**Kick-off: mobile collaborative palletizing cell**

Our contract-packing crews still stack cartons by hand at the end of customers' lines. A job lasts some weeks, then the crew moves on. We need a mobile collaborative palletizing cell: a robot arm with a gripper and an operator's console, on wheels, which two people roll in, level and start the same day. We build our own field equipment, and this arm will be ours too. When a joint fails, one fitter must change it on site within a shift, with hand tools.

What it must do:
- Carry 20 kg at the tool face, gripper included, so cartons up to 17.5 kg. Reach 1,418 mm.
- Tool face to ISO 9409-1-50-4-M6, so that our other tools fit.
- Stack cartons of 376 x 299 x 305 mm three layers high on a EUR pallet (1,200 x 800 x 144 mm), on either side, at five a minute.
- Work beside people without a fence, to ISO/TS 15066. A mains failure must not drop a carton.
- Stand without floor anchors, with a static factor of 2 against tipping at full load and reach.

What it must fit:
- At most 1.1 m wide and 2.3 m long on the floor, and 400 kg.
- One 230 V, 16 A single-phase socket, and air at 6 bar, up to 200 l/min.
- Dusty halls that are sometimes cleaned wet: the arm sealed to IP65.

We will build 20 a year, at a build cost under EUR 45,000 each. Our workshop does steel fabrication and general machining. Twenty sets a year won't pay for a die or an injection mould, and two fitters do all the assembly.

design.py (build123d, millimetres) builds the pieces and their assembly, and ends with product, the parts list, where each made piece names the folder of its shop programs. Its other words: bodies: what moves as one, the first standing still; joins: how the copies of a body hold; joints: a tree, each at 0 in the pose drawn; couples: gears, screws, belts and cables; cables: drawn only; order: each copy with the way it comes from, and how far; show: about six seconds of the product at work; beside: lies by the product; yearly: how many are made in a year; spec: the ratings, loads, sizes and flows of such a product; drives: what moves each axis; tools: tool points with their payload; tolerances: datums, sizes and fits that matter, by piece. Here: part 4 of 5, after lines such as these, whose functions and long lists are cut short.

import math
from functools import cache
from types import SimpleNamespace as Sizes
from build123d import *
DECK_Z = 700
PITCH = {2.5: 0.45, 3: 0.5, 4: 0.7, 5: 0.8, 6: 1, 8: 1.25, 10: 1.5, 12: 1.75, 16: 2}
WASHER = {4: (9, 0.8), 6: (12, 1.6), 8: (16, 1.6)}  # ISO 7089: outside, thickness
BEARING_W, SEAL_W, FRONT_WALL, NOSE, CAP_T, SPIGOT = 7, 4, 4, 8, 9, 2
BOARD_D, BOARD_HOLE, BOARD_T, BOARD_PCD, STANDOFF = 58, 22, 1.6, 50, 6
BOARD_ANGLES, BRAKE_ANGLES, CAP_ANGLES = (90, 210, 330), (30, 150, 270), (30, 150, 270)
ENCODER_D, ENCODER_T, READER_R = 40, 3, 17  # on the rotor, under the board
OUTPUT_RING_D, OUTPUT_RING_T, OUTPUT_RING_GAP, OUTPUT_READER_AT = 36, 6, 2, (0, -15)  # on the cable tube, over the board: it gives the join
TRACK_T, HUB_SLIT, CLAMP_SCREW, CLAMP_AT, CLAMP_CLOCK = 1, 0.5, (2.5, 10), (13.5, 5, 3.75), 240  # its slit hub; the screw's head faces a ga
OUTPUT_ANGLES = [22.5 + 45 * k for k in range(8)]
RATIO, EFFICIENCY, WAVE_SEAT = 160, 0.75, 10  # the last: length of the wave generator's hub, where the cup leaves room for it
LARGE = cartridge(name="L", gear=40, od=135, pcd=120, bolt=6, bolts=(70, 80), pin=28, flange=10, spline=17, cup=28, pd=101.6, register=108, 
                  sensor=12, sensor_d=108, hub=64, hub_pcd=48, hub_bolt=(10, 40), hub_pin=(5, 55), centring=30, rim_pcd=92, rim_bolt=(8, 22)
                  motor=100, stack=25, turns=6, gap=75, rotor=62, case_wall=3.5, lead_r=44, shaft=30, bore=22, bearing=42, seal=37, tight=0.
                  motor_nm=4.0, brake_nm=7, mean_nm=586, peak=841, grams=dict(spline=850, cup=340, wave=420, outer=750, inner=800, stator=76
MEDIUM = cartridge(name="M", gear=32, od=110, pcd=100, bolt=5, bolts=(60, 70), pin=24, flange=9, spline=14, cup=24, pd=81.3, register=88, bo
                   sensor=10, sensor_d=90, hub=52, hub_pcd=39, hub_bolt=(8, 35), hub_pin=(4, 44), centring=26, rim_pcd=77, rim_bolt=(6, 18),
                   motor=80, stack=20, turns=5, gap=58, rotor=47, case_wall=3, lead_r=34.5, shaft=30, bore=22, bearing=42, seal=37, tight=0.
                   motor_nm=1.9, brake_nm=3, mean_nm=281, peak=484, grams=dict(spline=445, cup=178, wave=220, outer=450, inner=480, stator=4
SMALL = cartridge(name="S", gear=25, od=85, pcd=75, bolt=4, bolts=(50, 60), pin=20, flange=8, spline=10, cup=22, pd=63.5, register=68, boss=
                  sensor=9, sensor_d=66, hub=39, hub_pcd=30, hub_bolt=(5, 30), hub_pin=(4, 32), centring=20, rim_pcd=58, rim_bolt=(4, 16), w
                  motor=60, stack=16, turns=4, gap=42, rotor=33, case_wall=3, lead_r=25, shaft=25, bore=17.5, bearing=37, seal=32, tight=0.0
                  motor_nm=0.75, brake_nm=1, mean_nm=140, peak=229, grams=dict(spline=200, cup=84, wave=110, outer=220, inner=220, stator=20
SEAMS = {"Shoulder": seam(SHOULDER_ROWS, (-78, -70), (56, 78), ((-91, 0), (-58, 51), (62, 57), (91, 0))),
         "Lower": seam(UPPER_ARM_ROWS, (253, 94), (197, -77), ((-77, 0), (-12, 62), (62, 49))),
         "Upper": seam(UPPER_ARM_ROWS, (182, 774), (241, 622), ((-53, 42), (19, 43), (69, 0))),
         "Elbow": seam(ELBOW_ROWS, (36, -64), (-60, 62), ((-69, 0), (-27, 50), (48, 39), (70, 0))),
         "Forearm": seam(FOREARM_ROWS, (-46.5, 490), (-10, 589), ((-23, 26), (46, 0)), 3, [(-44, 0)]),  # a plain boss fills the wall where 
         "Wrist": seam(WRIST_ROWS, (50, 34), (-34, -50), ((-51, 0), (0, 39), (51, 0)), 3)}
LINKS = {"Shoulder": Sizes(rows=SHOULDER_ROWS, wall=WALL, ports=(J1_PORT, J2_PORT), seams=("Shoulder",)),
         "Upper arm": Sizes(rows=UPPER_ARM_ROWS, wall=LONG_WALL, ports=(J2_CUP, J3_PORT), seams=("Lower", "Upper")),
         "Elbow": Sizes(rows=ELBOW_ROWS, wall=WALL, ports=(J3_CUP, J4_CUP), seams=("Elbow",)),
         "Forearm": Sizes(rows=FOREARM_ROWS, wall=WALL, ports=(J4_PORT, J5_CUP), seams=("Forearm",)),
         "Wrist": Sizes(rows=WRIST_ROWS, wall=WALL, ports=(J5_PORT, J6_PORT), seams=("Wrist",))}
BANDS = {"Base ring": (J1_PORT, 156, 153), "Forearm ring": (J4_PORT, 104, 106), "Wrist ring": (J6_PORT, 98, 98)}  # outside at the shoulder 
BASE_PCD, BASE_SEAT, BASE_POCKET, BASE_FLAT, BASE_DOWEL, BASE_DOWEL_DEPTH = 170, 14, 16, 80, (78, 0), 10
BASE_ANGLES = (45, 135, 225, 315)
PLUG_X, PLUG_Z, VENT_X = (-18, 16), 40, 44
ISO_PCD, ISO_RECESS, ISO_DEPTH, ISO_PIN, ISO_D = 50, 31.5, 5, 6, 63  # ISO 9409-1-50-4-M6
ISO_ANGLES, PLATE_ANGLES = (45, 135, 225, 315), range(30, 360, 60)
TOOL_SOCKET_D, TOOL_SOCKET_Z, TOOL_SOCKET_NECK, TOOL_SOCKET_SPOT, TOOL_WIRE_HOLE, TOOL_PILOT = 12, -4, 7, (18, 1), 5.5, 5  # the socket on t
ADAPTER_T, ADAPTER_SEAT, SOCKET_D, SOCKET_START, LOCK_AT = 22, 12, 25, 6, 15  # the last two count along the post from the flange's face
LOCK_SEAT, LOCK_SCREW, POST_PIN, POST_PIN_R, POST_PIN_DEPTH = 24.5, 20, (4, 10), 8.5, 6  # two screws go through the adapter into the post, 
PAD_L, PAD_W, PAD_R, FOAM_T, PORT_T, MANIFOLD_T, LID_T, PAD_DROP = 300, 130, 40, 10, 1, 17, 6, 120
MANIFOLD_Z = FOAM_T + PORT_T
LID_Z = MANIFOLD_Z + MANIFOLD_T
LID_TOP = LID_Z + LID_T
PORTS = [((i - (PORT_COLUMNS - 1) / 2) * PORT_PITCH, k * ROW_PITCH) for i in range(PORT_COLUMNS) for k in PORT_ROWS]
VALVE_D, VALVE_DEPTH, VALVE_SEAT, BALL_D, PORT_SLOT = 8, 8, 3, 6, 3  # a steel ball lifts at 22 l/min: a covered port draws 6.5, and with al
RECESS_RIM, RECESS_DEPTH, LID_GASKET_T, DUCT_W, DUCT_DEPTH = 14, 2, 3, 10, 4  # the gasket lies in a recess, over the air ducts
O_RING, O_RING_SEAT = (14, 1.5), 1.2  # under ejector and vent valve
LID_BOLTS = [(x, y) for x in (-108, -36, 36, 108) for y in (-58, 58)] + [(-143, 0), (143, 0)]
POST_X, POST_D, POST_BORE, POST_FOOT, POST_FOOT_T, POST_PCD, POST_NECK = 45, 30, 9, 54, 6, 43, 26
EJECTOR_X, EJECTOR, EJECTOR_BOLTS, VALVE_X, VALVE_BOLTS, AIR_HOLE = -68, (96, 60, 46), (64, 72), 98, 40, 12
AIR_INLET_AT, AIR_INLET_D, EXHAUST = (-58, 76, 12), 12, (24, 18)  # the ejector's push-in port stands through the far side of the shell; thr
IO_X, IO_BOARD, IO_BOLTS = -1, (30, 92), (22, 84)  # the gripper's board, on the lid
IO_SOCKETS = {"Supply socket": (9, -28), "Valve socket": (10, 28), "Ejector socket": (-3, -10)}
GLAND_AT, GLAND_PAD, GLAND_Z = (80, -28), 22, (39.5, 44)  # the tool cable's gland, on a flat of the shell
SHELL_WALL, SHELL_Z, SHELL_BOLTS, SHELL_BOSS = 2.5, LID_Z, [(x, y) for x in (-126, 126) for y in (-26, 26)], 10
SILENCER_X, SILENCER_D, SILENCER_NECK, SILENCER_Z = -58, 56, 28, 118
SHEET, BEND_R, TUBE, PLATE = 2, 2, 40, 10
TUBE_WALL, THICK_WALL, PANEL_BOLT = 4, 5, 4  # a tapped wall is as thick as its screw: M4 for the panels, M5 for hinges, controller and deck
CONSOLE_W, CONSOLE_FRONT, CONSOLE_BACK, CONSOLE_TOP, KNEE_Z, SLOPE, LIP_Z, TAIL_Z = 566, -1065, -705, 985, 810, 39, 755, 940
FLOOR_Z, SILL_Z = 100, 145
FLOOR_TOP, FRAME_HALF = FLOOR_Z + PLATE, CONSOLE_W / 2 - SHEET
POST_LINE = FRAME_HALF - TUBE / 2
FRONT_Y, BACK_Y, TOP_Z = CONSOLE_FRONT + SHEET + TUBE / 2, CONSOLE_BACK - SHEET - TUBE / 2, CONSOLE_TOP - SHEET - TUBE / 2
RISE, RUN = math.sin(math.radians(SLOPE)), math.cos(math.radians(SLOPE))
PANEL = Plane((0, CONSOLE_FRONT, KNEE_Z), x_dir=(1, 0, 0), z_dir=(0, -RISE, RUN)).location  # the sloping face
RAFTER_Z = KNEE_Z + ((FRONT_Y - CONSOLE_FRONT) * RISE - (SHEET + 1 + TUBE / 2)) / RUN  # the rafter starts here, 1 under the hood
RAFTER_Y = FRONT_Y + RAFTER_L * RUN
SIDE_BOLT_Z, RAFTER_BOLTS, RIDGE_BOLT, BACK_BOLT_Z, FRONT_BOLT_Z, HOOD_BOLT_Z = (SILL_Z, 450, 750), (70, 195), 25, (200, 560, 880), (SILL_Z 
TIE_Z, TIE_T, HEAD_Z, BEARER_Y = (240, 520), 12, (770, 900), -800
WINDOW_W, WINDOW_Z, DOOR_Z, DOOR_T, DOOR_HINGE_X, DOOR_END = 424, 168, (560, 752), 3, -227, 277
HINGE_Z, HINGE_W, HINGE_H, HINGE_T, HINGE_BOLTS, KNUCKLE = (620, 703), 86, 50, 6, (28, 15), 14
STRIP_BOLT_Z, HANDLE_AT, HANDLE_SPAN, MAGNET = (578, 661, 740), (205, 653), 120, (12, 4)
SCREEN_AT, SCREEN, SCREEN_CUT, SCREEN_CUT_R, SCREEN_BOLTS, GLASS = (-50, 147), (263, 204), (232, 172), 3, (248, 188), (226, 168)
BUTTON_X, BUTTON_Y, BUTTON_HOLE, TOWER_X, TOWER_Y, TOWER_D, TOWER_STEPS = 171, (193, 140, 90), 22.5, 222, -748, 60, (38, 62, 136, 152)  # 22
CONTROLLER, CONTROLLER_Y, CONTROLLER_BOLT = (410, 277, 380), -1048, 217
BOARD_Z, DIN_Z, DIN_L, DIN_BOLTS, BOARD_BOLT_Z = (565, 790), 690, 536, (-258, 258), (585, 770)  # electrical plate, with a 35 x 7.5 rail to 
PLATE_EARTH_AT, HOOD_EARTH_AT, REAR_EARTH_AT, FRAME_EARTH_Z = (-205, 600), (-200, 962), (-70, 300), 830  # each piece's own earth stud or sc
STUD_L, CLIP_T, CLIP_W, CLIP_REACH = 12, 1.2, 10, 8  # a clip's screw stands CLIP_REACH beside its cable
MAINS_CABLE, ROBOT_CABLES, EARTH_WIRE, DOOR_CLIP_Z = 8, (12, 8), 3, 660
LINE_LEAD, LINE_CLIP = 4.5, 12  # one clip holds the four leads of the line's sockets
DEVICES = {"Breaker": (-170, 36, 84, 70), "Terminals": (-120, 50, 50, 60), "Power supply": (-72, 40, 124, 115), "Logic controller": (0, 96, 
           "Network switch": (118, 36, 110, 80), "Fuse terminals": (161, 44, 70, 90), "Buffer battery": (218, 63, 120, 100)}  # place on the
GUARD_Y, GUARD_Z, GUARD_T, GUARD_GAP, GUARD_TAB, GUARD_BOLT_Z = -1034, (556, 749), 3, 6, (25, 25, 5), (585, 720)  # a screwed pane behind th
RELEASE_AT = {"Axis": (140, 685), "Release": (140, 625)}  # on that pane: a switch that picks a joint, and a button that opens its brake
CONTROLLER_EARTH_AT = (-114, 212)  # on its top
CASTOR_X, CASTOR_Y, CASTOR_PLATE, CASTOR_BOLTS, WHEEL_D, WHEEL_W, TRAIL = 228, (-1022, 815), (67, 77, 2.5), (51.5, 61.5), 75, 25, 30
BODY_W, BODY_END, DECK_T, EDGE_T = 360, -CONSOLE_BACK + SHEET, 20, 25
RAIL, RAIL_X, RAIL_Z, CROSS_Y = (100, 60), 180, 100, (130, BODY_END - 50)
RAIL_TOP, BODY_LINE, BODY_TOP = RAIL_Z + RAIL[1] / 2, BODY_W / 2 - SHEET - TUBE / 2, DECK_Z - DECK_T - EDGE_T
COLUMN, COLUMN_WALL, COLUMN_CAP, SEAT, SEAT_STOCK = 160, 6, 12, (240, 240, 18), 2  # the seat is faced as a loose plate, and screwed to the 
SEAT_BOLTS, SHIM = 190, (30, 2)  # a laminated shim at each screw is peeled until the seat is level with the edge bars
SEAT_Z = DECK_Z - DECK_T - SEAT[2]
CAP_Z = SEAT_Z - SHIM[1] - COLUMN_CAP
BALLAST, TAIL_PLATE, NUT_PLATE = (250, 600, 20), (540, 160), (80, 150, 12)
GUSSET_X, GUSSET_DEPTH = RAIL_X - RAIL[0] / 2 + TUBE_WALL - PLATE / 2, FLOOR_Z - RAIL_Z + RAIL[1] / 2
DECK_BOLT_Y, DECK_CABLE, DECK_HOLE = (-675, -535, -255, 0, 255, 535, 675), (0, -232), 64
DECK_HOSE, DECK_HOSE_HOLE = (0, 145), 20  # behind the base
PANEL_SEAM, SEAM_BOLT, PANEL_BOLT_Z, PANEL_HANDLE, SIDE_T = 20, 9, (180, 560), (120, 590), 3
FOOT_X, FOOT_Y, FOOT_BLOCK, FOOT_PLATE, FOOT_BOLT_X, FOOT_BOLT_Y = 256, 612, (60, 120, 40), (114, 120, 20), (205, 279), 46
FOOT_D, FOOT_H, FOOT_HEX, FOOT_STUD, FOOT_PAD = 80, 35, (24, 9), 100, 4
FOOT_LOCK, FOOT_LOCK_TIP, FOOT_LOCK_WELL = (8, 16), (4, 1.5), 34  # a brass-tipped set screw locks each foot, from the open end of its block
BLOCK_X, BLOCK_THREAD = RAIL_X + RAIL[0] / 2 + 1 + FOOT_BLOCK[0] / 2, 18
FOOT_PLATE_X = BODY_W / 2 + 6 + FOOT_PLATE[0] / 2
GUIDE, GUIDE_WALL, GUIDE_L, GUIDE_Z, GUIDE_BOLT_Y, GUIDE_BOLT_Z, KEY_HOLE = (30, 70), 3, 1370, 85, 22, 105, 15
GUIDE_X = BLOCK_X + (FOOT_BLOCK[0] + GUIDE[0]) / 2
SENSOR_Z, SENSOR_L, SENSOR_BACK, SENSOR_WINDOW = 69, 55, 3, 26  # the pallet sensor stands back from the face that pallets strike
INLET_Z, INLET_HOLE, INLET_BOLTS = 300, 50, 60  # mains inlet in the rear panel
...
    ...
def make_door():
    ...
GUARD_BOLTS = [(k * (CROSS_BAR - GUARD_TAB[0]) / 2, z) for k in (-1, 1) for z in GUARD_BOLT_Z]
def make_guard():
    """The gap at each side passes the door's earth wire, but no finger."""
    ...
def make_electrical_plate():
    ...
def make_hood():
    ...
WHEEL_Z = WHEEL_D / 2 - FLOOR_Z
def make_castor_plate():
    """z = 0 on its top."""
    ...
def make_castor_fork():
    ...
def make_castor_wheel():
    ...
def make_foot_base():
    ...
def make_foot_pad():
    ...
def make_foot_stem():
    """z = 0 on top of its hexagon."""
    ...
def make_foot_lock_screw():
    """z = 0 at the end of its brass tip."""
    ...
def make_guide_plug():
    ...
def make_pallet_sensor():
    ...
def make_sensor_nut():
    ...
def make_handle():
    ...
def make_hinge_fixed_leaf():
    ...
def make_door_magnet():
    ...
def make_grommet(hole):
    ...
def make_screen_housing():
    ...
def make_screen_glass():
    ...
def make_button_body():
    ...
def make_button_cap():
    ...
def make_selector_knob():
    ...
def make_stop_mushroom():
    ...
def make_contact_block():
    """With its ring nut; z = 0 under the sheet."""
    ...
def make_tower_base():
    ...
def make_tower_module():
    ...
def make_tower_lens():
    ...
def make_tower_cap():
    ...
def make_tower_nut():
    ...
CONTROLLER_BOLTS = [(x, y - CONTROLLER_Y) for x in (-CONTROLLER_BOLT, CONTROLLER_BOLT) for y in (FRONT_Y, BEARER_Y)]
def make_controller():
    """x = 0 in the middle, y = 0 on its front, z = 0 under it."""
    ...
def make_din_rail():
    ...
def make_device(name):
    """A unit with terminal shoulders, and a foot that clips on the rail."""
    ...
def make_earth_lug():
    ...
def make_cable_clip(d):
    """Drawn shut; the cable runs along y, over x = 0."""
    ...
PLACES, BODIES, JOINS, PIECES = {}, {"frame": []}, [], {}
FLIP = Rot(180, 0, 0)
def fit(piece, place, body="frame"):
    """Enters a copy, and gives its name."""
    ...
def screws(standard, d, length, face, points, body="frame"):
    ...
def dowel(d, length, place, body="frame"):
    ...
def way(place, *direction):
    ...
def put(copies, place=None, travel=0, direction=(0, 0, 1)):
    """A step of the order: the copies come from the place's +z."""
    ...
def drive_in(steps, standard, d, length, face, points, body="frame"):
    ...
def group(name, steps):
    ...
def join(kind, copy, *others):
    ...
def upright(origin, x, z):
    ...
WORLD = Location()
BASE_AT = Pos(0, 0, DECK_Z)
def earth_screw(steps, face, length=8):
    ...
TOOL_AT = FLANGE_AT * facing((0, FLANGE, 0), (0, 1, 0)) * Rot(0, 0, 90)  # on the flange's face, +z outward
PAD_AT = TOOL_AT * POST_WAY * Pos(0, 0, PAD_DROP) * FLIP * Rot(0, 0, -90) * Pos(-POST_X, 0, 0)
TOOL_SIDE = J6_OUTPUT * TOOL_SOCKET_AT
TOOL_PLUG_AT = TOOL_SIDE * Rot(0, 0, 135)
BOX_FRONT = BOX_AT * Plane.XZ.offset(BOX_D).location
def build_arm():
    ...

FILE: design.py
def build_gripper():
    def part(piece, x=0, y=0, z=0):
        return fit(piece, PAD_AT * Pos(x, y, z), "tool")

    manifold, ports, foam = part("Manifold", z=MANIFOLD_Z), part("Port plate", z=FOAM_T), part("Foam pad")
    join("glue", ports, manifold, foam)  # with acrylic foam tape, which takes up the different expansion
    steps = [put(manifold), put([part("Valve ball", x, y, MANIFOLD_Z + BALL_D / 2) for x, y in PORTS], PAD_AT * FLIP, 15), put(ports, PAD_AT * FLIP, 15), put(foam, PAD_AT * FLIP, 15),
             put(gasket := part("Lid gasket", z=LID_Z - RECESS_DEPTH), PAD_AT, 15), put(lid := part("Lid", z=LID_Z), PAD_AT, 15)]
    join("glue", gasket, lid)
    top = PAD_AT * Pos(0, 0, LID_TOP)
    drive_in(steps, "ISO7380", 4, 16, top, LID_BOLTS, "tool")
    steps.append(put([part("Port seal", x, y, LID_TOP + O_RING_SEAT / 2) for x, y in LID_AIR], PAD_AT, 15))
    steps.append(put([part("Post", POST_X, 0, LID_TOP), part("Ejector", EJECTOR_X, 0, LID_TOP), part("Vent valve", VALVE_X, 0, LID_TOP)], PAD_AT, 30))
    drive_in(steps, "ISO4762", 5, 12, top * Pos(0, 0, POST_FOOT_T), LID_THREADS[5], "tool")
    drive_in(steps, "ISO4762", 4, 10, top * Pos(0, 0, 5), LID_THREADS[4][:-len(SHELL_BOLTS)], "tool")
    board = part("Gripper board", IO_X, 0, LID_TOP + STANDOFF)
    join("solder", board, *(sockets := [part(piece, IO_X + x, y, LID_TOP + STANDOFF + BOARD_T) for piece, (x, y) in IO_SOCKETS.items()]))
    steps += [put([part("Standoff", x, y, LID_TOP) for x, y in LID_THREADS[3]], PAD_AT, 15), group("gripper board", [put(board), put(sockets, PAD_AT, 15)]), put("@gripper board", PAD_AT, 70)]
    drive_in(steps, "ISO4762", 3, 6, top * Pos(0, 0, STANDOFF + BOARD_T), LID_THREADS[3], "tool")
    shell = [put(part("Gripper shell", z=SHELL_Z)), put(part("Shell gland", *GLAND_AT, SHELL_Z + GLAND_Z[1]), PAD_AT, 15),
             put(fit("Gland nut", PAD_AT * Pos(*GLAND_AT, SHELL_Z + GLAND_Z[0]) * FLIP, "tool"), PAD_AT * FLIP, 15)]
    steps += [group("gripper shell", shell), put("@gripper shell", PAD_AT, 120)]
    drive_in(steps, "ISO4762", 4, 16, top * Pos(0, 0, SHELL_SEAT), SHELL_BOLTS, "tool")
    steps.append(put(part("Silencer", SILENCER_X, 0, LID_TOP + EJECTOR[2]), PAD_AT, 60))
    return group("gripper", steps)


def weld(steps, piece, place, direction, *to, travel=60):
    copy = fit(piece, place)
    join("weld", copy, *to)  # MIG fillet welds
    steps.append(put(copy, WORLD, travel if to else 0, direction))
    return copy


X_WAY, Y_WAY, Z_WAY = (1, 0, 0), (0, 1, 0), (0, 0, 1)


def build_chassis():
    steps, rails, sides = [], {}, (-1, 1)
    column = weld(steps, "Column", Pos(0, 0, RAIL_Z - RAIL[1] / 2), Z_WAY)
    weld(steps, "Column cap", Pos(0, 0, CAP_Z), Z_WAY, column)
    inner = [weld(steps, "Cross member", upright((RAIL[0] / 2 - RAIL_X, k * CROSS_Y[0], RAIL_Z), Y_WAY, X_WAY), (0, k, 0), column) for k in sides]
    for k in sides:
        rails[k] = weld(steps, "Rail", upright((k * RAIL_X, k * BODY_END, RAIL_Z), (k, 0, 0), (0, -k, 0)), (k, 0, 0), *inner)
        for end in sides:
            weld(steps, "Nut plate", Location((k * RAIL_X, end * FOOT_Y, RAIL_TOP - TUBE_WALL - NUT_PLATE[2]), (0, 0, 90 - 90 * k)), (0, end, 0), rails[k], travel=180)
    ends = [weld(steps, "Cross member", upright((RAIL[0] / 2 - RAIL_X, k * CROSS_Y[1], RAIL_Z), Y_WAY, X_WAY), (0, 0, -1), *rails.values()) for k in sides]
    tail = weld(steps, "Tail plate", Pos(0, TAIL_Y, FLOOR_Z), Y_WAY, ends[1], *rails.values())  # its beads end on the rails' inner walls
    for k in sides:
        weld(steps, "Tail gusset", upright((k * GUSSET_X + PLATE / 2, BODY_END, FLOOR_Z), Y_WAY, (-1, 0, 0)), (0, 0, -1), tail, ends[1], rails[k])
    for k, near, far in zip(sides, inner, ends):
        weld(steps, "Ballast", Pos(0, k * BALLAST_Y, RAIL_TOP), (0, k, 0), near, far, travel=650)
    for k in sides:
        posts = [weld(steps, piece, Location((k * BODY_LINE, y, RAIL_TOP), (0, 0, turn)), Z_WAY, rails[k])
                 for piece, y, turn in (("Front upright", TUBE / 2 - BODY_END, 0), ("Middle upright", PANEL_SEAM, 90 - 90 * k), ("Rear upright", BODY_END - TUBE / 2, 0))]
        weld(steps, "Top rail", upright((k * BODY_LINE, BODY_END, BODY_TOP - TUBE / 2), X_WAY, (0, -1, 0)), Z_WAY, *posts)
    return group("chassis", steps)


def build_console_frame():
    steps, front, rear, sills = [], [], [], []
    floor = weld(steps, "Console floor", Pos(0, FLOOR_Y, FLOOR_Z), Z_WAY)
    for k, post in ((-1, "Hinge post"), (1, "Latch post")):
        x = k * POST_LINE
        front.append(weld(steps, post, upright((x, FRONT_Y, FLOOR_TOP), (0, -1, 0), Z_WAY), Z_WAY, floor))
        rear.append(weld(steps, "Rear post", upright((x, BACK_Y, FLOOR_TOP), (0, -1, 0), Z_WAY), Z_WAY, floor))
        sills.append(weld(steps, "Side sill", upright((x, FLOOR_Y - k * TUBES["Side sill"].length / 2, SILL_Z), Z_WAY, (0, k, 0)), (k, 0, 0), front[-1], rear[-1]))
        rafter = weld(steps, "Rafter", upright((x, FRONT_Y, RAFTER_Z), (0, -RISE, RUN), (0, RUN, RISE)), (k, 0, 0), front[-1])
        weld(steps, "Ridge", upright((x, RAFTER_Y, TOP_Z), Z_WAY, Y_WAY), (k, 0, 0), rafter, rear[-1])
    for piece, y, z, ends in (("Bearer", FRONT_Y, SILL_Z, front), ("Bearer", BEARER_Y, SILL_Z, sills), ("Head bar", FRONT_Y, HEAD_Z[0], front), ("Head bar", BACK_Y, HEAD_Z[1], rear)):
        weld(steps, piece, upright((-CROSS_BAR / 2, y, z), Z_WAY, X_WAY), Z_WAY if ends is sills else (0, 1 if ends is rear else -1, 0), *ends)
    for x, z in GUARD_BOLTS:
        weld(steps, "Guard tab", facing_front(GUARD_Y) * Pos(x, z), Y_WAY, front[x > 0], travel=30)
    for z in TIE_Z:
        weld(steps, "Tie bar", Pos(0, -BODY_END, z), Y_WAY, *rear)
    return group("console frame", steps)


def facing_front(y):
    return Plane.XZ.offset(-y).location


def facing_back(y):
    return facing_front(y) * Rot(0, 180, 0)


def side_panel(steps, piece, k, x, thickness, bolts, handle=()):
    """A panel on the side k, its inside at x; both sides share the piece."""
    sheet = Plane.YZ.offset(k * x - (thickness if k < 0 else 0)).location
    outside, inside = Plane.YZ.offset(k * (x + thickness)).location, Plane.YZ.offset(k * x).location
    turned = WORLD if k > 0 else FLIP
    copy = fit(piece, sheet)
    if handle:
        bench = [put(copy), put(fit("Handle", outside * Pos(sum(p[0] for p in handle) / 2, handle[0][1]) * turned), WORLD, 20, (k, 0, 0))]
        bench.append(put([c for p in handle for c in screws("ISO7380", 6, 12, inside * Pos(*p) * turned * FLIP, [(0, 0)])], WORLD, 20, (-k, 0, 0)))
        steps.append(group(copy, bench))
    steps.append({"put": ["@" + copy if handle else copy], "path": [[4.5 * k, 0, 0], [0, 0, 40], [60 * k, 0, 0]]} if handle else put(copy, WORLD, 40, (k, 0, 0)))
    steps.append(put([c for p in bolts for c in screws("ISO7380", PANEL_BOLT, 8, outside * Pos(*p) * turned, [(0, 0)])], WORLD, 15, (k, 0, 0)))


def clinch(steps, sheet, face, thickness, body="frame"):
    """A stud that stands out of the face, pressed in from the other side."""
    join("press", stud := fit("Clinch stud", face * Pos(0, 0, -thickness), body), sheet)
    steps.append(put(stud, face * FLIP, 20))


def earth_stud(steps, sheet, face, thickness, body="frame"):
    clinch(steps, sheet, face, thickness, body)
    steps += [put(fit("Earth lug", face, body), face, 20), put(fit("Lock nut", face * Pos(0, 0, 1), body), face, 20)]


def clip(steps, d, face, length):
    """face: under the cable, +x toward the screw."""
    steps.append(put(fit(f"Cable clip {d}", face), face, 25))
    drive_in(steps, "ISO7380", PANEL_BOLT, length, face, [(d / 2 + CLIP_REACH, 0, 2 * CLIP_T)])


CASTORS = []
SCREEN_BACK = PANEL * Pos(*SCREEN_AT, -SHEET) * FLIP
HOOD_EARTH = facing_front(CONSOLE_BACK - SHEET) * Pos(*HOOD_EARTH_AT)


def push_button(steps, name, at, thickness):
    steps += [put([fit(name + " button", at), fit(name + " button head", at)], at, 25), put(fit("Contact block", at * Pos(0, 0, -thickness)), at * FLIP, 20)]


def build_hood():
    steps, screen = [put(hood := fit("Hood", WORLD))], PANEL * Pos(*SCREEN_AT)
    earth_stud(steps, hood, HOOD_EARTH, SHEET)
    join("glue", *(unit := [fit("Screen housing", screen), fit("Screen glass", screen * Pos(0, 0, 6))]))
    steps.append(put(unit, PANEL, 50))
    drive_in(steps, "ISO7380", 4, 8, SCREEN_BACK, corners(*SCREEN_BOLTS))
    for y, name in zip(BUTTON_Y, ("Stop", "Start", "Reset")):
        push_button(steps, name, PANEL * Pos(BUTTON_X, y), SHEET)
    for x in (-TOWER_X, TOWER_X):
        at = Pos(x, TOWER_Y, CONSOLE_TOP)
        steps += [put([fit("Tower " + piece, at) for piece in ("base", "module", "lens", "cap")], at, 25), put(fit("Tower nut", at * Pos(0, 0, -SHEET) * FLIP), at * FLIP, 20)]
    return group("hood", steps)


PLATE_FACE = facing_front(BACK_Y - TUBE / 2 - DOOR_T)
DOOR_FACE, GUARD_FACE = facing_front(FRONT_Y - TUBE / 2 - DOOR_T), facing_front(GUARD_Y - GUARD_T)
BODY_INSIDE, MAINS_Z = BODY_LINE - TUBE / 2, PANEL_BOLT_Z[1] - MAINS_CABLE / 2 - CLIP_REACH
LINE_CLIP_Z = PANEL_BOLT_Z[1] - LINE_CLIP / 2 - CLIP_REACH
# The earth points: +z out of the metal, +x along the wire
PLATE_EARTH, FRAME_EARTH = PLATE_FACE * Pos(*PLATE_EARTH_AT), PLATE_FACE * Pos(-POST_LINE, FRAME_EARTH_Z, -DOOR_T)
DOOR_EARTH, REAR_EARTH = DOOR_FACE * Pos(*DOOR_EARTH_AT, -DOOR_T) * FLIP, facing_back(BODY_END) * Pos(*REAR_EARTH_AT) * FLIP
CHASSIS_EARTH = upright((BODY_INSIDE, TUBE / 2 - BODY_END, PANEL_BOLT_Z[1]), (0, -1, 0), (-1, 0, 0))
CONTROLLER_TOP = SILL_Z + TUBE / 2 + CONTROLLER[2]
CONTROLLER_EARTH = upright((CONTROLLER_EARTH_AT[0], CONTROLLER_Y + CONTROLLER_EARTH_AT[1], CONTROLLER_TOP), Y_WAY, Z_WAY)
DOOR_CLIP = upright((TUBE / 2 - POST_LINE, FRONT_Y - EARTH_WIRE / 2 - CLIP_REACH, DOOR_CLIP_Z), Y_WAY, X_WAY)

def build_cell():
    steps = [build_chassis(), put("@chassis")]
    steps += [build_console_frame(), put("@console frame", WORLD, 60, (0, -1, 0))]
    steps.append(put(screws("ISO4762", 8, 16, facing_back(TUBE_WALL - BODY_END), [(x, z) for x in (-BODY_LINE, BODY_LINE) for z in TIE_Z]), WORLD, 60, Y_WAY))
    earth_screw(steps, CHASSIS_EARTH), earth_screw(steps, FRAME_EARTH), clip(steps, EARTH_WIRE, DOOR_CLIP, 8)
    for y in (PANEL_SEAM, TUBE / 2 - BODY_END):
        clip(steps, MAINS_CABLE, upright((-BODY_INSIDE, y, MAINS_Z), Z_WAY, X_WAY), 8)
    clip(steps, LINE_CLIP, upright((BODY_INSIDE, PANEL_SEAM, LINE_CLIP_Z), Z_WAY, (-1, 0, 0)), 8)
    for x, d, side in zip(PLUG_X, ROBOT_CABLES, (-1, 1)):
        clip(steps, d, upright((x, -BODY_END - TIE_T / 2, TIE_Z[1] - TUBE / 2), (side, 0, 0), (0, 0, -1)), 10)
    for x, y in ((x, y) for y in CASTOR_Y for x in (-CASTOR_X, CASTOR_X)):
        at, name = Location((x, y, FLOOR_Z), (0, 0, 0 if y < 0 else 180)), f"castor {len(CASTORS) + 1}"
        CASTORS.append((name, at))
        steps.append(put([fit("Castor plate", at), fit("Castor fork", at, name), fit("Castor wheel", at * Location((0, -TRAIL, WHEEL_Z), (0, 90, 0)), name + " wheel")], FLIP, 30))
        for across, along in corners(*CASTOR_BOLTS):
            steps.append({"put": screws("ISO7380", 8, 12, at * Pos(across, along, -CASTOR_PLATE[2]) * FLIP, [(0, 0)]), "path": [[0, 0, -30], way(at, math.copysign(40, across), 0, 0)]})
    for k in (-1, 1):
        side = Rot(0, 0, 90 - 90 * k)
        for y in (-FOOT_Y, FOOT_Y):
            top, name = side * Pos(FOOT_PLATE_X, y, RAIL_TOP + FOOT_PLATE[2]), f"foot {k} {y}"
            bench = [put(fit("Foot block", side * Pos(BLOCK_X, y, RAIL_TOP))), put(fit("Foot plate", top * Pos(0, 0, -FOOT_PLATE[2])), WORLD, 20)]
            drive_in(bench, "ISO10642", 8, 35, top, FOOT_PLATE_BOLTS[2:])
            bench.append(put([fit(piece, side * Pos(FOOT_X, y, z)) for piece, z in (("Foot pad", 0), ("Foot base", 0), ("Foot stem", FOOT_H))], FLIP, 50))
            steps += [group(name, bench), put("@" + name, side, 100, X_WAY)]
            drive_in(steps, "ISO10642", 8, 35, top, FOOT_PLATE_BOLTS[:2])
        face = side * Plane.YZ.offset(GUIDE_X + GUIDE[0] / 2).location
        bench = [put(guide := fit("Pallet guide", side * upright((GUIDE_X, GUIDE_L / 2, GUIDE_Z), X_WAY, (0, -1, 0))))]
        root = side * upright((GUIDE_X + GUIDE[0] / 2, k * (STOP_Y + GUIDE[0] / 2), GUIDE_Z), Y_WAY, X_WAY)
        stop = weld(bench, "Pallet stop", root, (k, 0, 0), guide)
        for host, place in [(stop, root * Pos(0, 0, STOP_L)), *((guide, side * upright((GUIDE_X, end * GUIDE_L / 2, GUIDE_Z), X_WAY, (0, end, 0))) for end in (-1, 1))]:
            join("press", plug := fit("Guide plug", place), host)
            bench.append(put(plug, place, 20))
        eye = face * Pos(k * SENSOR_Y, SENSOR_Z)
        bench += [put(fit("Sensor nut", eye * Pos(0, 0, GUIDE_WALL - GUIDE[0])), face, 40), put(fit("Pallet sensor", eye * Pos(0, 0, -SENSOR_BACK)), face, 70), put(fit("Sensor nut", eye * Pos(0, 0, -GUIDE[0]) * FLIP), face * FLIP, 30)]
        steps += [group(guide, bench), put("@" + guide, face, 25)]
        seat = face * Pos(0, 0, GUIDE_WALL - GUIDE[0])
        steps.append(put(screws("ISO7380", 8, 16, seat, [(i * FOOT_Y + n * GUIDE_BOLT_Y, GUIDE_BOLT_Z) for i in (-1, 1) for n in (-1, 1)]), face, 50))
        for end, lock in zip((-1, 1), FOOT_LOCKS):
            at = side * Pos(BLOCK_X, end * FOOT_Y, RAIL_TOP) * lock * Pos(0, 0, 8 - FOOT_BLOCK[1] / 2)
            steps.append(put(fit("Foot lock screw", at), at, FOOT_BLOCK[1] / 2))
    steps += [put([fit("Seat shim", Pos(*p, SEAT_Z - SHIM[1])) for p in corners(SEAT_BOLTS, SEAT_BOLTS)], WORLD, 40), put(fit("Arm seat", Pos(0, 0, SEAT_Z)), WORLD, 40)]
    drive_in(steps, "ISO10642", 10, 35, Pos(0, 0, SEAT_Z + SEAT[2] - SEAT_SINK), corners(SEAT_BOLTS, SEAT_BOLTS))
    steps += [put([fit("Edge bar", Pos(x, 0, BODY_TOP)) for x in (-BODY_LINE, BODY_LINE)], WORLD, 40), put(deck := fit("Deck", Pos(0, 0, DECK_Z - DECK_T)), WORLD, 40)]
    drive_in(steps, "ISO10642", 5, 50, BASE_AT, DECK_BOLTS)
    pressed = [dowel(6, 16, BASE_AT * Pos(*BASE_DOWEL, -9)), fit("Cable grommet", BASE_AT * Pos(*DECK_CABLE)), fit("Hose grommet", BASE_AT * Pos(*DECK_HOSE))]
    join("press", deck, *pressed)
    steps.append(put(pressed, WORLD, 30))

    steps.append({"put": [fit("Controller", Pos(0, CONTROLLER_Y, SILL_Z + TUBE / 2))], "path": [[0, 0, 2], [0, -330, 0]]})
    drive_in(steps, "ISO4762", 5, 10, Pos(0, CONTROLLER_Y, SILL_Z + TUBE / 2 + 3), CONTROLLER_BOLTS)
    earth_screw(steps, CONTROLLER_EARTH)
    bench = [put(sheet := fit("Electrical plate", PLATE_FACE * Pos(0, 0, -DOOR_T)))]
    for point in DIN_STUDS:
        clinch(bench, sheet, PLATE_FACE * Pos(*point), DOOR_T)
    earth_stud(bench, sheet, PLATE_EARTH, DOOR_T)
    bench += [put(rail := fit("DIN rail", PLATE_FACE * Pos(0, DIN_Z)), PLATE_FACE, 20), put([fit("Lock nut", PLATE_FACE * Pos(*point, 1)) for point in DIN_STUDS], PLATE_FACE, 20)]
    for name, (x, *_) in DEVICES.items():
        join("snap", device := fit(name, PLATE_FACE * Pos(x, DIN_Z)), rail)
        bench.append(put(device, PLATE_FACE, 20))
    steps += [group("electrics", bench), {"put": ["@electrics"], "path": [[0, -8, 0], [600, 0, 0]]}]
    drive_in(steps, "ISO7380", PANEL_BOLT, 8, PLATE_FACE, PLATE_BOLTS)
    steps.append({"put": [fit("Back panel", facing_front(CONSOLE_BACK))], "path": [[0, 0, 900]]})
    drive_in(steps, "ISO7380", PANEL_BOLT, 8, facing_back(CONSOLE_BACK), BACK_BOLTS)
    steps += [build_hood(), put("@hood", WORLD, 120)]
    for face, z in zip((facing_front(CONSOLE_FRONT), facing_back(CONSOLE_BACK)), HOOD_BOLT_Z):
        drive_in(steps, "ISO7380", PANEL_BOLT, 8, face, [(-POST_LINE, z), (POST_LINE, z)])
    bench = [put(fit("Guard", GUARD_FACE * Pos(0, 0, -GUARD_T)))]
    for name, point in RELEASE_AT.items():
        push_button(bench, name, GUARD_FACE * Pos(*point), GUARD_T)
    steps += [group("guard", bench), put("@guard", GUARD_FACE, 90)]
    drive_in(steps, "ISO7380", PANEL_BOLT, 8, GUARD_FACE, GUARD_BOLTS)
    steps.append(put(fit("Front panel", facing_front(CONSOLE_FRONT + SHEET)), DOOR_FACE, 30))
    drive_in(steps, "ISO7380", PANEL_BOLT, 8, facing_front(CONSOLE_FRONT), FRONT_BOLTS)
    inside = DOOR_FACE * Pos(0, 0, -DOOR_T)
    join("glue", magnet := fit("Door magnet", inside * Pos(POST_LINE, HANDLE_AT[1], -MAGNET[1])), "Latch post-1")
    steps.append(put([magnet, fit("Hinge strip", inside)], DOOR_FACE, 30))
    drive_in(steps, "ISO7380", PANEL_BOLT, 8, DOOR_FACE, STRIP_BOLTS)
    bench = [put(door := fit("Door", inside, "door")), put(fit("Handle", DOOR_FACE * Location((*HANDLE_AT, 0), (0, 0, 90)), "door"), DOOR_FACE, 20)]
    earth_stud(bench, door, DOOR_EARTH, DOOR_T, "door")
    drive_in(bench, "ISO7380", 6, 12, inside * Rot(0, 180, 0), [(-x, z) for x, z in DOOR_HANDLE_BOLTS], "door")
    bench += [put([fit("Hinge fixed leaf", at := DOOR_FACE * Pos(DOOR_HINGE_X, z)), fit("Hinge moving leaf", at, "door")], DOOR_FACE, 20) for z in HINGE_Z]
    drive_in(bench, "ISO10642", 5, 16, DOOR_FACE * Pos(0, 0, HINGE_T), LEAF_BOLTS[1], "door")
    bench.append(put([fit("Lock nut", inside * Pos(*point) * FLIP, "door") for point in LEAF_BOLTS[1]], inside * FLIP, 20))
    steps += [group("door", bench), put("@door", DOOR_FACE, 40)]
    drive_in(steps, "ISO10642", 5, 16, DOOR_FACE * Pos(0, 0, HINGE_T), LEAF_BOLTS[0])

    steps += [build_arm(), put("@arm", WORLD, 60)]
    for x, y in around(BASE_PCD, BASE_ANGLES):
        steps.append({"put": screws("ISO4762", 8, 50, BASE_AT * Pos(0, 0, BASE_SEAT), [(x, y)]), "path": [[0, 0, 52], [round(3 * x), round(3 * y), 0]]})
    steps += [put([fit(plug + " ring", at := BOX_FRONT * Pos(x, PLUG_Z, 6)), fit(plug + " boot", at)], BOX_FRONT, 20) for plug, x in zip(("Plug", "Signal plug"), PLUG_X)]
    adapter, pin = fit("Adapter", TOOL_AT, "tool"), dowel(6, 16, TOOL_AT * Pos(0, ISO_PCD / 2, -6), "tool")
    key = dowel(*POST_PIN, TOOL_AT * ADAPTER_PIN_AT * Pos(0, 0, -POST_PIN[1] / 2), "tool")
    join("press", adapter, pin, key)
    steps += [group("adapter", [put(adapter), put(pin, TOOL_AT * FLIP, 20), put(key, TOOL_AT * POST_WAY, 30)]), put("@adapter", TOOL_AT, 20)]
    drive_in(steps, "ISO4762", 6, 20, TOOL_AT * Pos(0, 0, ADAPTER_SEAT), around(ISO_PCD, ISO_ANGLES), "tool")
    steps += [build_gripper(), put("@gripper", PAD_AT * FLIP, 40)]
    for place in lock_places(LOCK_SEAT):
        drive_in(steps, "ISO4762", 6, LOCK_SCREW, TOOL_AT * place, [(0, 0)], "tool")
    steps.append(put([fit("Tool plug " + piece, TOOL_PLUG_AT, "tool") for piece in ("ring", "body")], TOOL_SIDE, 15))

    rear = facing_back(BODY_END + SHEET)
    bench = [put(sheet := fit("Rear panel", facing_back(BODY_END)))]
    earth_stud(bench, sheet, REAR_EARTH, SHEET)
    bench.append(put(fit("Mains inlet", rear * Pos(0, INLET_Z)), rear, 40))
    drive_in(bench, "ISO7380", 4, 10, facing_front(BODY_END), corners(INLET_BOLTS, INLET_BOLTS, 0, INLET_Z))
    for name, x in LINE_SOCKETS.items():
        bench += [put(fit(name, at := rear * Pos(x, LINE_Z)), rear, 40), put(fit("Socket nut", at * Pos(0, 0, -SHEET) * FLIP), rear * FLIP, 40)]
    bench += [put(fit("Bridging plug", rear * Pos(LINE_SOCKETS["Safety socket"], LINE_Z)), rear, 20), put(fit("Air unit", rear * Pos(*AIR_UNIT_AT)), rear, 40)]
    drive_in(bench, "ISO7380", 4, 10, facing_front(BODY_END), [(-x, z) for x, z in AIR_UNIT_SCREWS])
    steps += [group("rear panel", bench), put("@rear panel", rear, 50)]
    drive_in(steps, "ISO7380", PANEL_BOLT, 8, rear, REAR_BOLTS)
    for k in (-1, 1):
        side_panel(steps, "Console side", k, FRAME_HALF, SHEET, CONSOLE_SIDE_BOLTS)
        for name in SIDE_PANELS:
            side_panel(steps, name, k, BODY_W / 2 - SHEET, SIDE_T, *side_panel_bolts(name))

    steps.append(put(pallet := fit("Pallet", Pos(*PALLET_AT, 0)), WORLD, 200, X_WAY))
    under = {}
    for layer, row, column in [(n, r, c) for n in range(2) for r in range(4) for c in range(2)] + [(2, 2, 0), (2, 3, 0), (2, 3, 1)]:
        at = Pos(PALLET_AT[0] + 12 + (column + 0.5) * (CARTON[0] + CARTON_GAP), PALLET_AT[1] + (row + 0.5) * (CARTON[1] + CARTON_GAP), PALLET[2] + layer * CARTON[2])
        join("rests", carton := fit("Carton", at), under.get((row, column), pallet))
        under[row, column] = carton
        steps.append(put(carton, WORLD, 320))
    return steps


ORDER = build_cell()


# ================================================================ materials and bought pieces
def made(names, material, finish, **more):
    for name in [names] if isinstance(names, str) else names:
        PIECES[name] = {"folder": name.lower().replace(" ", "_"), "material": material, "finish": finish, **more}


def bought(unit, *parts, **more):
    """parts: name, material, finish, grams."""
    for name, material, finish, grams in parts:
        PIECES[name] = {"bought": unit, "material": material, "finish": finish, "grams": grams, **more}


def thread(d, start, end, places=((0, 0),), male=False, pitch=None):
    return [{"male": male, "d": d, "pitch": pitch or PITCH[d], "from": [x, y, start], "to": [x, y, end]} for x, y in places]


WHITE, BLUE, SILVER, GREY, GREEN, BLACK = "#f4f4f0 paint", "#17699a paint", "#cfd0cb paint", "#8c8d89 paint", "#1fa51f paint", "#191919 anodised"
made(LINKS, "aluminium A356", WHITE)  # the foundry delivers them in the T6 temper
made([name + " cover" for name in SEAMS] + ["Gripper shell"], "PA12", WHITE)
made([name + " gasket" for name in SEAMS] + ["Lid gasket"], "foam", "light grey foam")  # closed-cell EPDM
made(BANDS, "aluminium 6061-T6", GREEN)
made("Light strip", "PETG", "#2fd02f plastic")  # translucent green
made("Guard", "PC", "clear")
made(["Base", "Connector box", "Tool flange", "Tool plate", "Adapter", "Post", "Lid"], "aluminium 6061-T6", BLACK)
made("Manifold", "ABS", "#191919 plastic")
made("Vent plate", "aluminium 5052-H32", "aluminium")
made("Port plate", "aluminium 5052-H32", BLACK)
made("Foam pad", "foam", "black foam")
made(["Joint board", "Gripper board"], "FR4", "green")
made(["Rail", "Cross member", "Column", "Column cap", "Tail plate", "Tail gusset", "Front upright", "Middle upright", "Rear upright", "Top rail", "Ballast", "Nut plate"], "mild steel S235", BLUE)
made(["Console floor", "Hinge post", "Latch post", "Rear post", "Rafter", "Ridge", "Side sill", "Bearer", "Tie bar", "Head bar", "Guard tab"], "mild steel S235", SILVER)
made(["Pallet guide", "Pallet stop", "Edge bar", "Foot plate"], "aluminium 6061-T6", "aluminium")
made(["Foot block", "Arm seat"], "mild steel S235", "blackened steel")
made("Deck", "aluminium 6061-T6", "#333333 paint")
made("Hood", "steel DC01", "#fbfbf8 paint")
made(SIDE_PANELS, "aluminium 5052-H32", GREY)
made(["Rear panel", "Console side", "Front panel", "Back panel"], "steel DC01", GREY)
made(["Door", "Hinge strip"], "steel DC01", "#97979a paint")
made("Electrical plate", "galvanised steel DX51D", "zinc steel")
for j in (LARGE, MEDIUM, SMALL):
    n, g = " " + j.name, j.grams
    made([piece + n for piece in ("Motor case", "Bearing cap", "Cable tube")], "aluminium 6061-T6", "aluminium")
    made("Gear case" + n, "aluminium 6061-T6", "#6e6a62 anodised")  # hard, for the lip of the output seal
    made(["Rotor shaft" + n, "Torque sensor" + n], "alloy steel 42CrMo4", "steel")
    made("Harness collar" + n, "PA12", "white plastic")
    (d, length), washer = j.rim_bolt, WASHER[j.rim_bolt[0]][1]
    bought(f"socket cap screw M{d} x {length}, class 12.9, with captive hardened washer", (f"Washer screw M{d}x{length}", "alloy steel", "blackened steel", round(0.0055 * d * d * (length + 2.8 * d), 1)),
           threads=thread(d, 0, washer - length, male=True))
    gear = f"strain wave reducer, high-torque hollow cup set {j.gear}, {RATIO} to 1"
    bought(gear, ("Circular spline" + n, "cast iron", "grey steel", g["spline"]), ("Wave generator" + n, "bearing steel", "bright steel", g["wave"]))
    bought(gear, ("Flexspline" + n, "alloy steel", "bright steel", g["cup"]), threads=thread(j.hub_bolt[0], 0, -j.boss, around(j.hub_pcd, OUTPUT_ANGLES)))
    bought(f"bolted crossed roller bearing {j.centring} x {j.od} x {j.roller + 3}, sealed, rollers {j.rollers}, static {j.static_kn} kN, tilting moment {j.tilt_nm} N m",
           ("Roller bearing outer ring" + n, "bearing steel", "steel", g["outer"]), ("Roller bearing inner ring" + n, "bearing steel", "bright steel", g["inner"]))
    bought(f"frameless torque motor {j.motor} x {j.stack}, {j.motor_nm} N m, 200 V, with thermistor",
           ("Stator" + n, "laminated silicon steel and copper, potted", "copper", g["stator"]), ("Rotor" + n, "steel ring with neodymium magnets", "nickel", g["rotor"]))
    brake = f"spring-applied hollow brake {j.brake_nm} N m, 24 V, {j.brake_d} x {j.brake}"
    bought(brake, ("Brake" + n, "steel", "blackened steel", g["brake"]), threads=thread(3, -j.brake, 7 - j.brake, around(BOARD_PCD, BOARD_ANGLES)))
    bought(brake, ("Brake disc" + n, "steel", "steel", g["hub"]))
    bought(f"lip seal {j.od} x {j.seal_d} x {SEAL_W}", ("Output seal" + n, "rubber NBR", "black rubber", 4))
for j, unit in ((LARGE, "thin section bearing 30 x 42 x 7, radial, 2.9 kN"), (SMALL, "thin section bearing 25 x 37 x 7, radial, 2.6 kN")):
    bought(unit, (f"Bearing {j.shaft} outer ring", "bearing steel", "steel", 16), (f"Bearing {j.shaft} inner ring", "bearing steel", "bright steel", 8))
    made(f"Seal runner {j.shaft}", "alloy steel 42CrMo4", "steel"), made(f"Tube bush {j.tube}", "PA6", "white plastic"), made(f"Cable guide {j.tube}", "PA12", "white plastic")
    bought(f"shaft seal {j.shaft} x {j.seal} x {SEAL_W}", (f"Shaft seal {j.shaft}", "rubber NBR", "black rubber", 2))
    bought(f"V-ring seal for a shaft of {j.tube}, type A", (f"V-ring {j.tube}", "rubber NBR", "black rubber", 1))
    bought(f"magnetic encoder ring {ENCODER_D}, bore {j.shaft - 2}, two poles", (f"Encoder ring {j.shaft}", "steel", "dark grey steel", 16))
    bought(f"absolute encoder ring {OUTPUT_RING_D}, bore {j.tube}, nonius tracks, clamping hub", (f"Output ring {j.tube}", "aluminium", "dark grey steel", 12),
           threads=[{"male": False, "d": CLAMP_SCREW[0], "pitch": PITCH[CLAMP_SCREW[0]], "from": [CLAMP_AT[0], -HUB_SLIT, CLAMP_AT[2]], "to": [CLAMP_AT[0], -2 * CLAMP_AT[1], CLAMP_AT[2]]}])
    bought("cable tie 2.5 x 100, nylon, 80 N", (f"Cable tie {j.tube}", "PA6", "black plastic", 0.3), flexible=True)
bought("cable tie 2.5 x 140, nylon, 80 N", ("Coupler tie", "PA6", "black plastic", 0.4), flexible=True)
bought("magnetic encoder reader chip MA730, 14 bit a turn", ("Encoder reader", "epoxy", "black plastic", 0.1))
bought("nonius encoder reader chip iC-MU150, absolute, 18 bit a turn", ("Output reader", "epoxy", "black plastic", 0.1))
for name, unit, colour in (("Signal socket", "8 poles, 24 V 4 A", "white"), ("Gauge socket", "8 poles, gold contacts", "white"), ("Brake socket", "2 poles, 24 V 2 A", "red"), ("Thermistor socket", "2 poles, 1 A", "white"),
                           ("Supply socket", "4 poles, 24 V 8 A", "black"), ("Valve socket", "5 poles, 24 V 2 A", "white"), ("Ejector socket", "2 poles, 24 V 5 A", "black")):
    bought(f"keyed board socket with latching plug and strain relief, {unit}", (name, "PBT-GF30 V0", colour + " plastic", 1))
bought("keyed wire-to-wire socket with latching plug and strain relief, insulated, 4 poles, 250 V 8 A", ("Motor socket", "PBT-GF30 V0", "orange plastic", 1))
bought("keyed modular inline connector with latch: 12 poles 250 V 3 A with earth, 8 poles 24 V 5 A, and one air contact for a 6 mm hose", ("Elbow coupler", "PBT-GF30 V0", "black plastic", 20))
bought("hexagon standoff M3 x 6, male and female", ("Standoff", "brass", "brass", 1), threads=thread(3, 0, -6, male=True) + thread(3, STANDOFF, STANDOFF - 5))
bought("foil strain gauge, shear rosette, 350 ohm", ("Strain gauge", "polyimide", "orange plastic", 0.01))
bought("LED module 24 V 1 W, green", ("Status lamp", "PC", "white plastic", 2))
for socket, plug, insert in (("Base socket", "Plug", "19 poles, pins in the socket, key N, IP67, 250 V 8 A"), ("Base signal socket", "Signal plug", "12 poles, pins in the plug, key P, IP67, 63 V 8 A")):
    bought(f"circular panel socket M23, neck M20, {insert}", (socket, "brass", "nickel", 45), threads=thread(20, 0, -16, male=True, pitch=1.5) + thread(23, 6, 14, male=True, pitch=1))
    bought(f"circular cable plug M23, {insert}", (plug + " ring", "brass", "nickel", 30), threads=thread(23, 0, 8, pitch=1))
    bought(f"circular cable plug M23, {insert}", (plug + " boot", "TPU", "#262626 plastic", 20))
bought("pressure equalising vent M12, IP67", ("Breather", "stainless steel 304", "grey steel", 18), threads=thread(12, 0, -8, male=True, pitch=1.5))
bought("circular panel socket M12, A coded, 4 poles, IP67, 60 V 4 A", ("Tool socket", "brass", "nickel", 9),
       threads=thread(TOOL_SOCKET_D, 0, -TOOL_SOCKET_NECK, male=True, pitch=1) + thread(TOOL_SOCKET_D, 10, 3, pitch=1))
bought("angled cable plug M12, A coded, 4 poles, IP67, 60 V 4 A", ("Tool plug ring", "brass", "nickel", 8), threads=thread(TOOL_SOCKET_D, 10, 3.5, male=True, pitch=1))
bought("angled cable plug M12, A coded, 4 poles, IP67, 60 V 4 A", ("Tool plug body", "TPU", "#a9a9a6 plastic", 7))
bought("dome gland M12 x 1.5 for a 5 mm cable, nylon, IP68", ("Shell gland", "PA6", "#8f8fae plastic", 4), threads=thread(12, 0, -8, male=True, pitch=1.5))
bought("dome gland M12 x 1.5 for a 6 mm hose, nylon, IP68", ("Hose gland", "PA6", "black plastic", 4), threads=thread(12, 0, -8, male=True, pitch=1.5))
bought("gland lock nut M12 x 1.5", ("Gland nut", "brass", "nickel", 2), threads=thread(12, 0, 3, pitch=1.5))
bought("cable bush 6 x 4 x 9", ("Lead bush", "rubber NBR", "black rubber", 0.2))
bought("earth lug for M4 and M5, with serrated face, 2.5 mm2", ("Earth lug", "copper", "tin", 2))
bought("angled earth lug for M3, with serrated face, 0.75 mm2", ("Angled earth lug", "copper", "tin", 0.5))
PIECES["Earth screw"] = {"bought": "ISO7380 M4x8", "finish": GREEN}
bought("laminated shim washer 30 x 11 x 2, layers of 0.05", ("Seat shim", "stainless steel 304", "bright steel", 9))
for d in (*ROBOT_CABLES, EARTH_WIRE):
    bought(f"nylon P-clip {d} mm, {CLIP_W} wide, M4, black", (f"Cable clip {d}", "PA6", "black plastic", 1))
PIECES.update({"Clinch stud": {"bought": f"STUD M5x{STUD_L}"}, "Lock nut": {"bought": "ISO7040 M5"}, "Port seal": {"bought": "ORING {}x{}".format(*O_RING)}})
bought("two-stage vacuum ejector with two cartridges, 5 bar, 170 l/min of air: draws 400 l/min free, 168 at -30 kPa, -60 kPa shut; with filter and a normally open supply valve 24 V 2 W",
       ("Ejector", "PA6-GF30", "dark grey plastic", 320), threads=thread(EXHAUST[0], EJECTOR[2], EJECTOR[2] - 12, [(SILENCER_X - EJECTOR_X, 0)], pitch=1.5))
bought("disc exhaust silencer M24", ("Silencer", "PA6", "black plastic", 30), threads=thread(EXHAUST[0], 0, -10, male=True, pitch=1.5))
bought("filter regulator 0.5 to 8 bar, 600 l/min, with gauge and lockable shut-off valve, push-in ports 8 and 6", ("Air unit", "zinc", "dark grey plastic", 380),
       threads=thread(4, 0, 10, [(x - AIR_UNIT_AT[0], z - AIR_UNIT_AT[1]) for x, z in AIR_UNIT_SCREWS]))
bought("vent valve 24 V 2 W, normally shut, with vacuum switch", ("Vent valve", "PA6-GF30", "#8f8fae plastic", 45))
bought("stainless steel ball 6", ("Valve ball", "stainless steel 420", "bright steel", 0.9), rattles=True)
# A castor's brake pedal is drawn as part of its fork
bought("heavy swivel castor with brake, 75 x 25 nylon, plate 77 x 67, 150 kg", ("Castor plate", "zinc steel", "zinc steel", 153), ("Castor fork", "zinc steel", "#6f6f82 paint", 270), ("Castor wheel", "PA6", "#2c2c33 plastic", 87))
# The feet are drawn just down on the floor and locked, with no joint. They rise 10 for the trolley to roll, and jack it up by 20 with the lock still on the stem and 25 of thread in the block
foot = "machine foot M16 x 100, with a tall base 80 and a non-slip pad, 800 kg"

bought(foot, ("Foot base", "PA6-GF30", "#333333 plastic", 90), ("Foot pad", "rubber NBR", "black rubber", 25))
bought(foot, ("Foot stem", "zinc steel", "zinc steel", 215), threads=thread(16, 0, FOOT_STUD, male=True))
bought("socket set screw M8 x 16, class 45H, with a brass pad", ("Foot lock screw", "alloy steel", "blackened steel", 4.2), threads=thread(FOOT_LOCK[0], FOOT_LOCK_TIP[1], FOOT_LOCK[1], male=True))
bought("ribbed tube plug 30 x 70", ("Guide plug", "HDPE", "grey plastic", 12))
bought("optical proximity sensor M12, 24 V", ("Pallet sensor", "brass", "nickel", 30), threads=thread(12, 0, -SENSOR_L, male=True, pitch=1))
bought("panel nut M12 x 1", ("Sensor nut", "brass", "nickel", 4), threads=thread(12, 0, 4, pitch=1))
bought("bridge handle 120, brass inserts M6", ("Handle", "PA6-GF30", "black plastic", 60), threads=thread(6, 0, 12, [(-HANDLE_SPAN / 2, 0), (HANDLE_SPAN / 2, 0)]))
bought("surface hinge 86 x 50", ("Hinge fixed leaf", "zinc", "black paint", 80), ("Hinge moving leaf", "zinc", "black paint", 70))
PIECES["Door magnet"] = {"bought": "MAGNET 12x4"}
bought("cable grommet 64", ("Cable grommet", "rubber EPDM", "#333333 rubber", 15))
bought("cable grommet 20", ("Hose grommet", "rubber EPDM", "#333333 rubber", 3))
bought("touch panel 12 inch, 24 V 15 W, brass inserts M4", ("Screen housing", "PC-ABS V0", "#7d7f7c plastic", 1300), threads=thread(4, 0, 7, corners(*SCREEN_BOLTS)))
bought("touch panel 12 inch, 24 V 15 W, brass inserts M4", ("Screen glass", "glass", "#dde4ec plastic", 150))
for name, unit, colour in (("Stop", "latching emergency stop mushroom, red, 22 mm, two channels", "#e81414"), ("Start", "industrial push button 22 mm, black, 1 NO", "#3a3a3a"),
                           ("Reset", "industrial push button 22 mm, blue, lit 24 V, 1 NO", "#2f7df0"),
                           ("Axis", "coded selector switch 22 mm, off and six positions, 24 V", "#3a3a3a"), ("Release", "industrial push button 22 mm, yellow, spring return, 2 changeover", "#e8c414")):
    bought(unit, (name + " button", "PA6-GF30 V0", "#555555 plastic", 15), threads=thread(22, 0, -16, male=True, pitch=1.5))
    bought(unit, (name + " button head", "PC", colour + " plastic", 8))
bought("contact block with ring nut M22, 24 V 6 A", ("Contact block", "PA6-GF30 V0", "black plastic", 25), threads=thread(22, 0, -14, pitch=1.5))
bought("signal tower 60, 24 V 3 W, green", ("Tower base", "PC", "#555555 plastic", 70), threads=thread(22, 0, -14, male=True, pitch=1.5))
bought("signal tower 60, 24 V 3 W, green", ("Tower module", "PC", "#9a9ab4 plastic", 40), ("Tower lens", "PC", "#06c006 plastic", 70), ("Tower cap", "PC", "#8d8d88 plastic", 15))
bought("panel nut M22 x 1.5", ("Tower nut", "PA6", "black plastic", 4), threads=thread(22, 0, 7, pitch=1.5))
bought("robot controller with six servo amplifiers, main switch, fan and safe torque off, 230 V 2000 W", ("Controller", "steel", "#8f8c84 paint", 20000),
       threads=thread(PANEL_BOLT, CONTROLLER[2], CONTROLLER[2] - 10, [CONTROLLER_EARTH_AT]))
bought("top-hat rail 35 x 7.5, EN 60715", ("DIN rail", "zinc steel", "zinc steel", 150))
for name, unit, colour, grams in (("Terminals", "rail terminal blocks with earth terminal, 250 V 24 A", "grey", 120), ("Breaker", "two-pole circuit breaker 230 V 16 A", "white", 220),
                                  ("Power supply", "rail power supply 230 V to 24 V 240 W, fused", "light grey", 650), ("Logic controller", "programmable logic controller 24 V 8 W, with RS-485 and short-circuit-proof outputs", "dark grey", 400),
                                  ("Safety relay", "two-channel safety relay 24 V 3 W, with one instant and two pairs of delayed contacts, 6 A", "yellow", 300),
                                  ("Network switch", "Ethernet switch 24 V 3 W, 5 ports", "blue", 250), ("Fuse terminals", "rail terminal blocks 24 V, with seven fuses: 4 A, two of 2 A and four of 1 A", "grey", 160),
                                  ("Buffer battery", "rail buffer unit 24 V 5 A, with sealed battery 1.2 Ah, charger and battery test", "dark grey", 1600)):
    bought(unit, (name, "PC-ABS V0", colour + " plastic", grams))
bought("appliance inlet IEC 60309, 230 V 16 A, with earth", ("Mains inlet", "PA6 V0", "blue plastic", 130), threads=thread(4, 0, 8, corners(INLET_BOLTS, INLET_BOLTS)))
for name, insert in zip(LINE_SOCKETS, ("A coded, 4 poles, 24 V", "A coded, 12 poles, 24 V", "A coded, 8 poles, 24 V", "D coded, Ethernet")):
    bought(f"circular panel socket M12, neck M16, {insert}, IP67, with 2 m of lead", (name, "brass", "nickel", 20), threads=thread(LINE_NECK, 0, -10, male=True, pitch=1.5) + thread(12, 13, 5, pitch=1))
bought("panel nut M16 x 1.5", ("Socket nut", "brass", "nickel", 3), threads=thread(LINE_NECK, 0, 3, pitch=1.5))
bought("bridging plug M12, A coded, 8 poles", ("Bridging plug", "TPU", "yellow plastic", 12), threads=thread(12, 13, 6, male=True, pitch=1))
bought("EUR pallet 1200 x 800", ("Pallet", "pine", "#8a6a22 paint", 24000), prop=True)
bought("carton 376 x 299 x 305, filled", ("Carton", "card", "#c9a273 paint", 8000), prop=True)


def copies(name, piece):
    return [place * piece for place in PLACES[name]]


if __name__ == "__main__":
    assembly = Compound(children=[
        *copies("Column", make_tube("Column")),  # Column
        *copies("Column cap", make_column_cap()),  # Column cap
        *copies("Arm seat", make_arm_seat()),  # Arm seat
        *copies("Seat shim", make_seat_shim()),  # Seat shim
        *copies("Countersunk screw M10x35", make_screw("ISO10642", 10, 35)),  # Countersunk screw M10x35
        *copies("Cross member", make_tube("Cross member")),  # Cross member
        *copies("Rail", make_tube("Rail")),  # Rail
        *copies("Nut plate", make_nut_plate()),  # Nut plate
        *copies("Tail plate", make_tail_plate()),  # Tail plate
        *copies("Tail gusset", make_tail_gusset()),  # Tail gusset
        *copies("Ballast", make_ballast()),  # Ballast
        *copies("Front upright", make_tube("Front upright")),  # Front upright
        *copies("Middle upright", make_tube("Middle upright")),  # Middle upright
        *copies("Rear upright", make_tube("Rear upright")),  # Rear upright
        *copies("Top rail", make_tube("Top rail")),  # Top rail
        *copies("Console floor", make_console_floor()),  # Console floor
        *copies("Hinge post", make_tube("Hinge post")),  # Hinge post
        *copies("Rear post", make_tube("Rear post")),  # Rear post
        *copies("Side sill", make_tube("Side sill")),  # Side sill
        *copies("Rafter", make_tube("Rafter")),  # Rafter
        *copies("Ridge", make_tube("Ridge")),  # Ridge
        *copies("Latch post", make_tube("Latch post")),  # Latch post
        *copies("Bearer", make_tube("Bearer")),  # Bearer
        *copies("Head bar", make_tube("Head bar")),  # Head bar
        *copies("Guard tab", make_guard_tab()),  # Guard tab
        *copies("Tie bar", make_tie_bar()),  # Tie bar
        *copies("Cap screw M8x16", make_screw("ISO4762", 8, 16)),  # Cap screw M8x16
        *copies("Earth lug", make_earth_lug()),  # Earth lug
        *copies("Button screw M4x8", make_screw("ISO7380", 4, 8)),  # Button screw M4x8
        *copies("Cable clip 3", make_cable_clip(3)),  # Cable clip 3
        *copies("Cable clip 8", make_cable_clip(8)),  # Cable clip 8
        *copies("Cable clip 12", make_cable_clip(12)),  # Cable clip 12
        *copies("Button screw M4x10", make_screw("ISO7380", 4, 10)),  # Button screw M4x10
        *copies("Castor plate", make_castor_plate()),  # Castor plate
        *copies("Castor fork", make_castor_fork()),  # Castor fork
        *copies("Castor wheel", make_castor_wheel()),  # Castor wheel
        *copies("Button screw M8x12", make_screw("ISO7380", 8, 12)),  # Button screw M8x12
        *copies("Foot block", make_foot_block()),  # Foot block
        *copies("Foot plate", make_foot_plate()),  # Foot plate
        *copies("Countersunk screw M8x35", make_screw("ISO10642", 8, 35)),  # Countersunk screw M8x35
        *copies("Foot base", make_foot_base()),  # Foot base
        *copies("Foot stem", make_foot_stem()),  # Foot stem
        *copies("Foot pad", make_foot_pad()),  # Foot pad
        *copies("Foot lock screw", make_foot_lock_screw()),  # Foot lock screw
        *copies("Pallet guide", make_tube("Pallet guide")),  # Pallet guide
        *copies("Pallet stop", make_tube("Pallet stop")),  # Pallet stop
        *copies("Guide plug", make_guide_plug()),  # Guide plug
        *copies("Sensor nut", make_sensor_nut()),  # Sensor nut
        *copies("Pallet sensor", make_pallet_sensor()),  # Pallet sensor
        *copies("Button screw M8x16", make_screw("ISO7380", 8, 16)),  # Button screw M8x16
        *copies("Edge bar", make_edge_bar()),  # Edge bar
        *copies("Deck", make_deck()),  # Deck
        *copies("Countersunk screw M5x50", make_screw("ISO10642", 5, 50)),  # Countersunk screw M5x50
        *copies("Dowel 6x16", make_dowel(6, 16)),  # Dowel 6x16
        *copies("Cable grommet", make_grommet(DECK_HOLE)),  # Cable grommet
        *copies("Hose grommet", make_grommet(DECK_HOSE_HOLE)),  # Hose grommet
        *copies("Controller", make_controller()),  # Controller
        *copies("Cap screw M5x10", make_screw("ISO4762", 5, 10)),  # Cap screw M5x10
        *copies("Electrical plate", make_electrical_plate()),  # Electrical plate
        *copies("Clinch stud", make_clinch_stud()),  # Clinch stud
        *copies("Lock nut", make_lock_nut()),  # Lock nut
        *copies("DIN rail", make_din_rail()),  # DIN rail
        *copies("Breaker", make_device("Breaker")),  # Breaker
        *copies("Terminals", make_device("Terminals")),  # Terminals
        *copies("Power supply", make_device("Power supply")),  # Power supply
        *copies("Logic controller", make_device("Logic controller")),  # Logic controller
        *copies("Safety relay", make_device("Safety relay")),  # Safety relay
        *copies("Network switch", make_device("Network switch")),  # Network switch
        *copies("Fuse terminals", make_device("Fuse terminals")),  # Fuse terminals
        *copies("Buffer battery", make_device("Buffer battery")),  # Buffer battery
        *copies("Back panel", make_back_panel()),  # Back panel
        *copies("Hood", make_hood()),  # Hood
        *copies("Screen housing", make_screen_housing()),  # Screen housing
        *copies("Screen glass", make_screen_glass()),  # Screen glass
        *copies("Stop button", make_button_body()),  # Stop button
        *copies("Stop button head", make_stop_mushroom()),  # Stop button head
        *copies("Contact block", make_contact_block()),  # Contact block
        *copies("Start button", make_button_body()),  # Start button
        *copies("Start button head", make_button_cap()),  # Start button head
        *copies("Reset button", make_button_body()),  # Reset button
        *copies("Reset button head", make_button_cap()),  # Reset button head
        *copies("Tower base", make_tower_base()),  # Tower base
        *copies("Tower module", make_tower_module()),  # Tower module
        *copies("Tower lens", make_tower_lens()),  # Tower lens
        *copies("Tower cap", make_tower_cap()),  # Tower cap
        *copies("Tower nut", make_tower_nut()),  # Tower nut
        *copies("Guard", make_guard()),  # Guard
        *copies("Axis button", make_button_body()),  # Axis button
        *copies("Axis button head", make_selector_knob()),  # Axis button head
        *copies("Release button", make_button_body()),  # Release button
        *copies("Release button head", make_button_cap()),  # Release button head
        *copies("Front panel", make_front_panel()),  # Front panel
        *copies("Door magnet", make_door_magnet()),  # Door magnet
        *copies("Hinge strip", make_hinge_strip()),  # Hinge strip
        *copies("Door", make_door()),  # Door
        *copies("Handle", make_handle()),  # Handle
        *copies("Button screw M6x12", make_screw("ISO7380", 6, 12)),  # Button screw M6x12
        *copies("Hinge fixed leaf", make_hinge_fixed_leaf()),  # Hinge fixed leaf
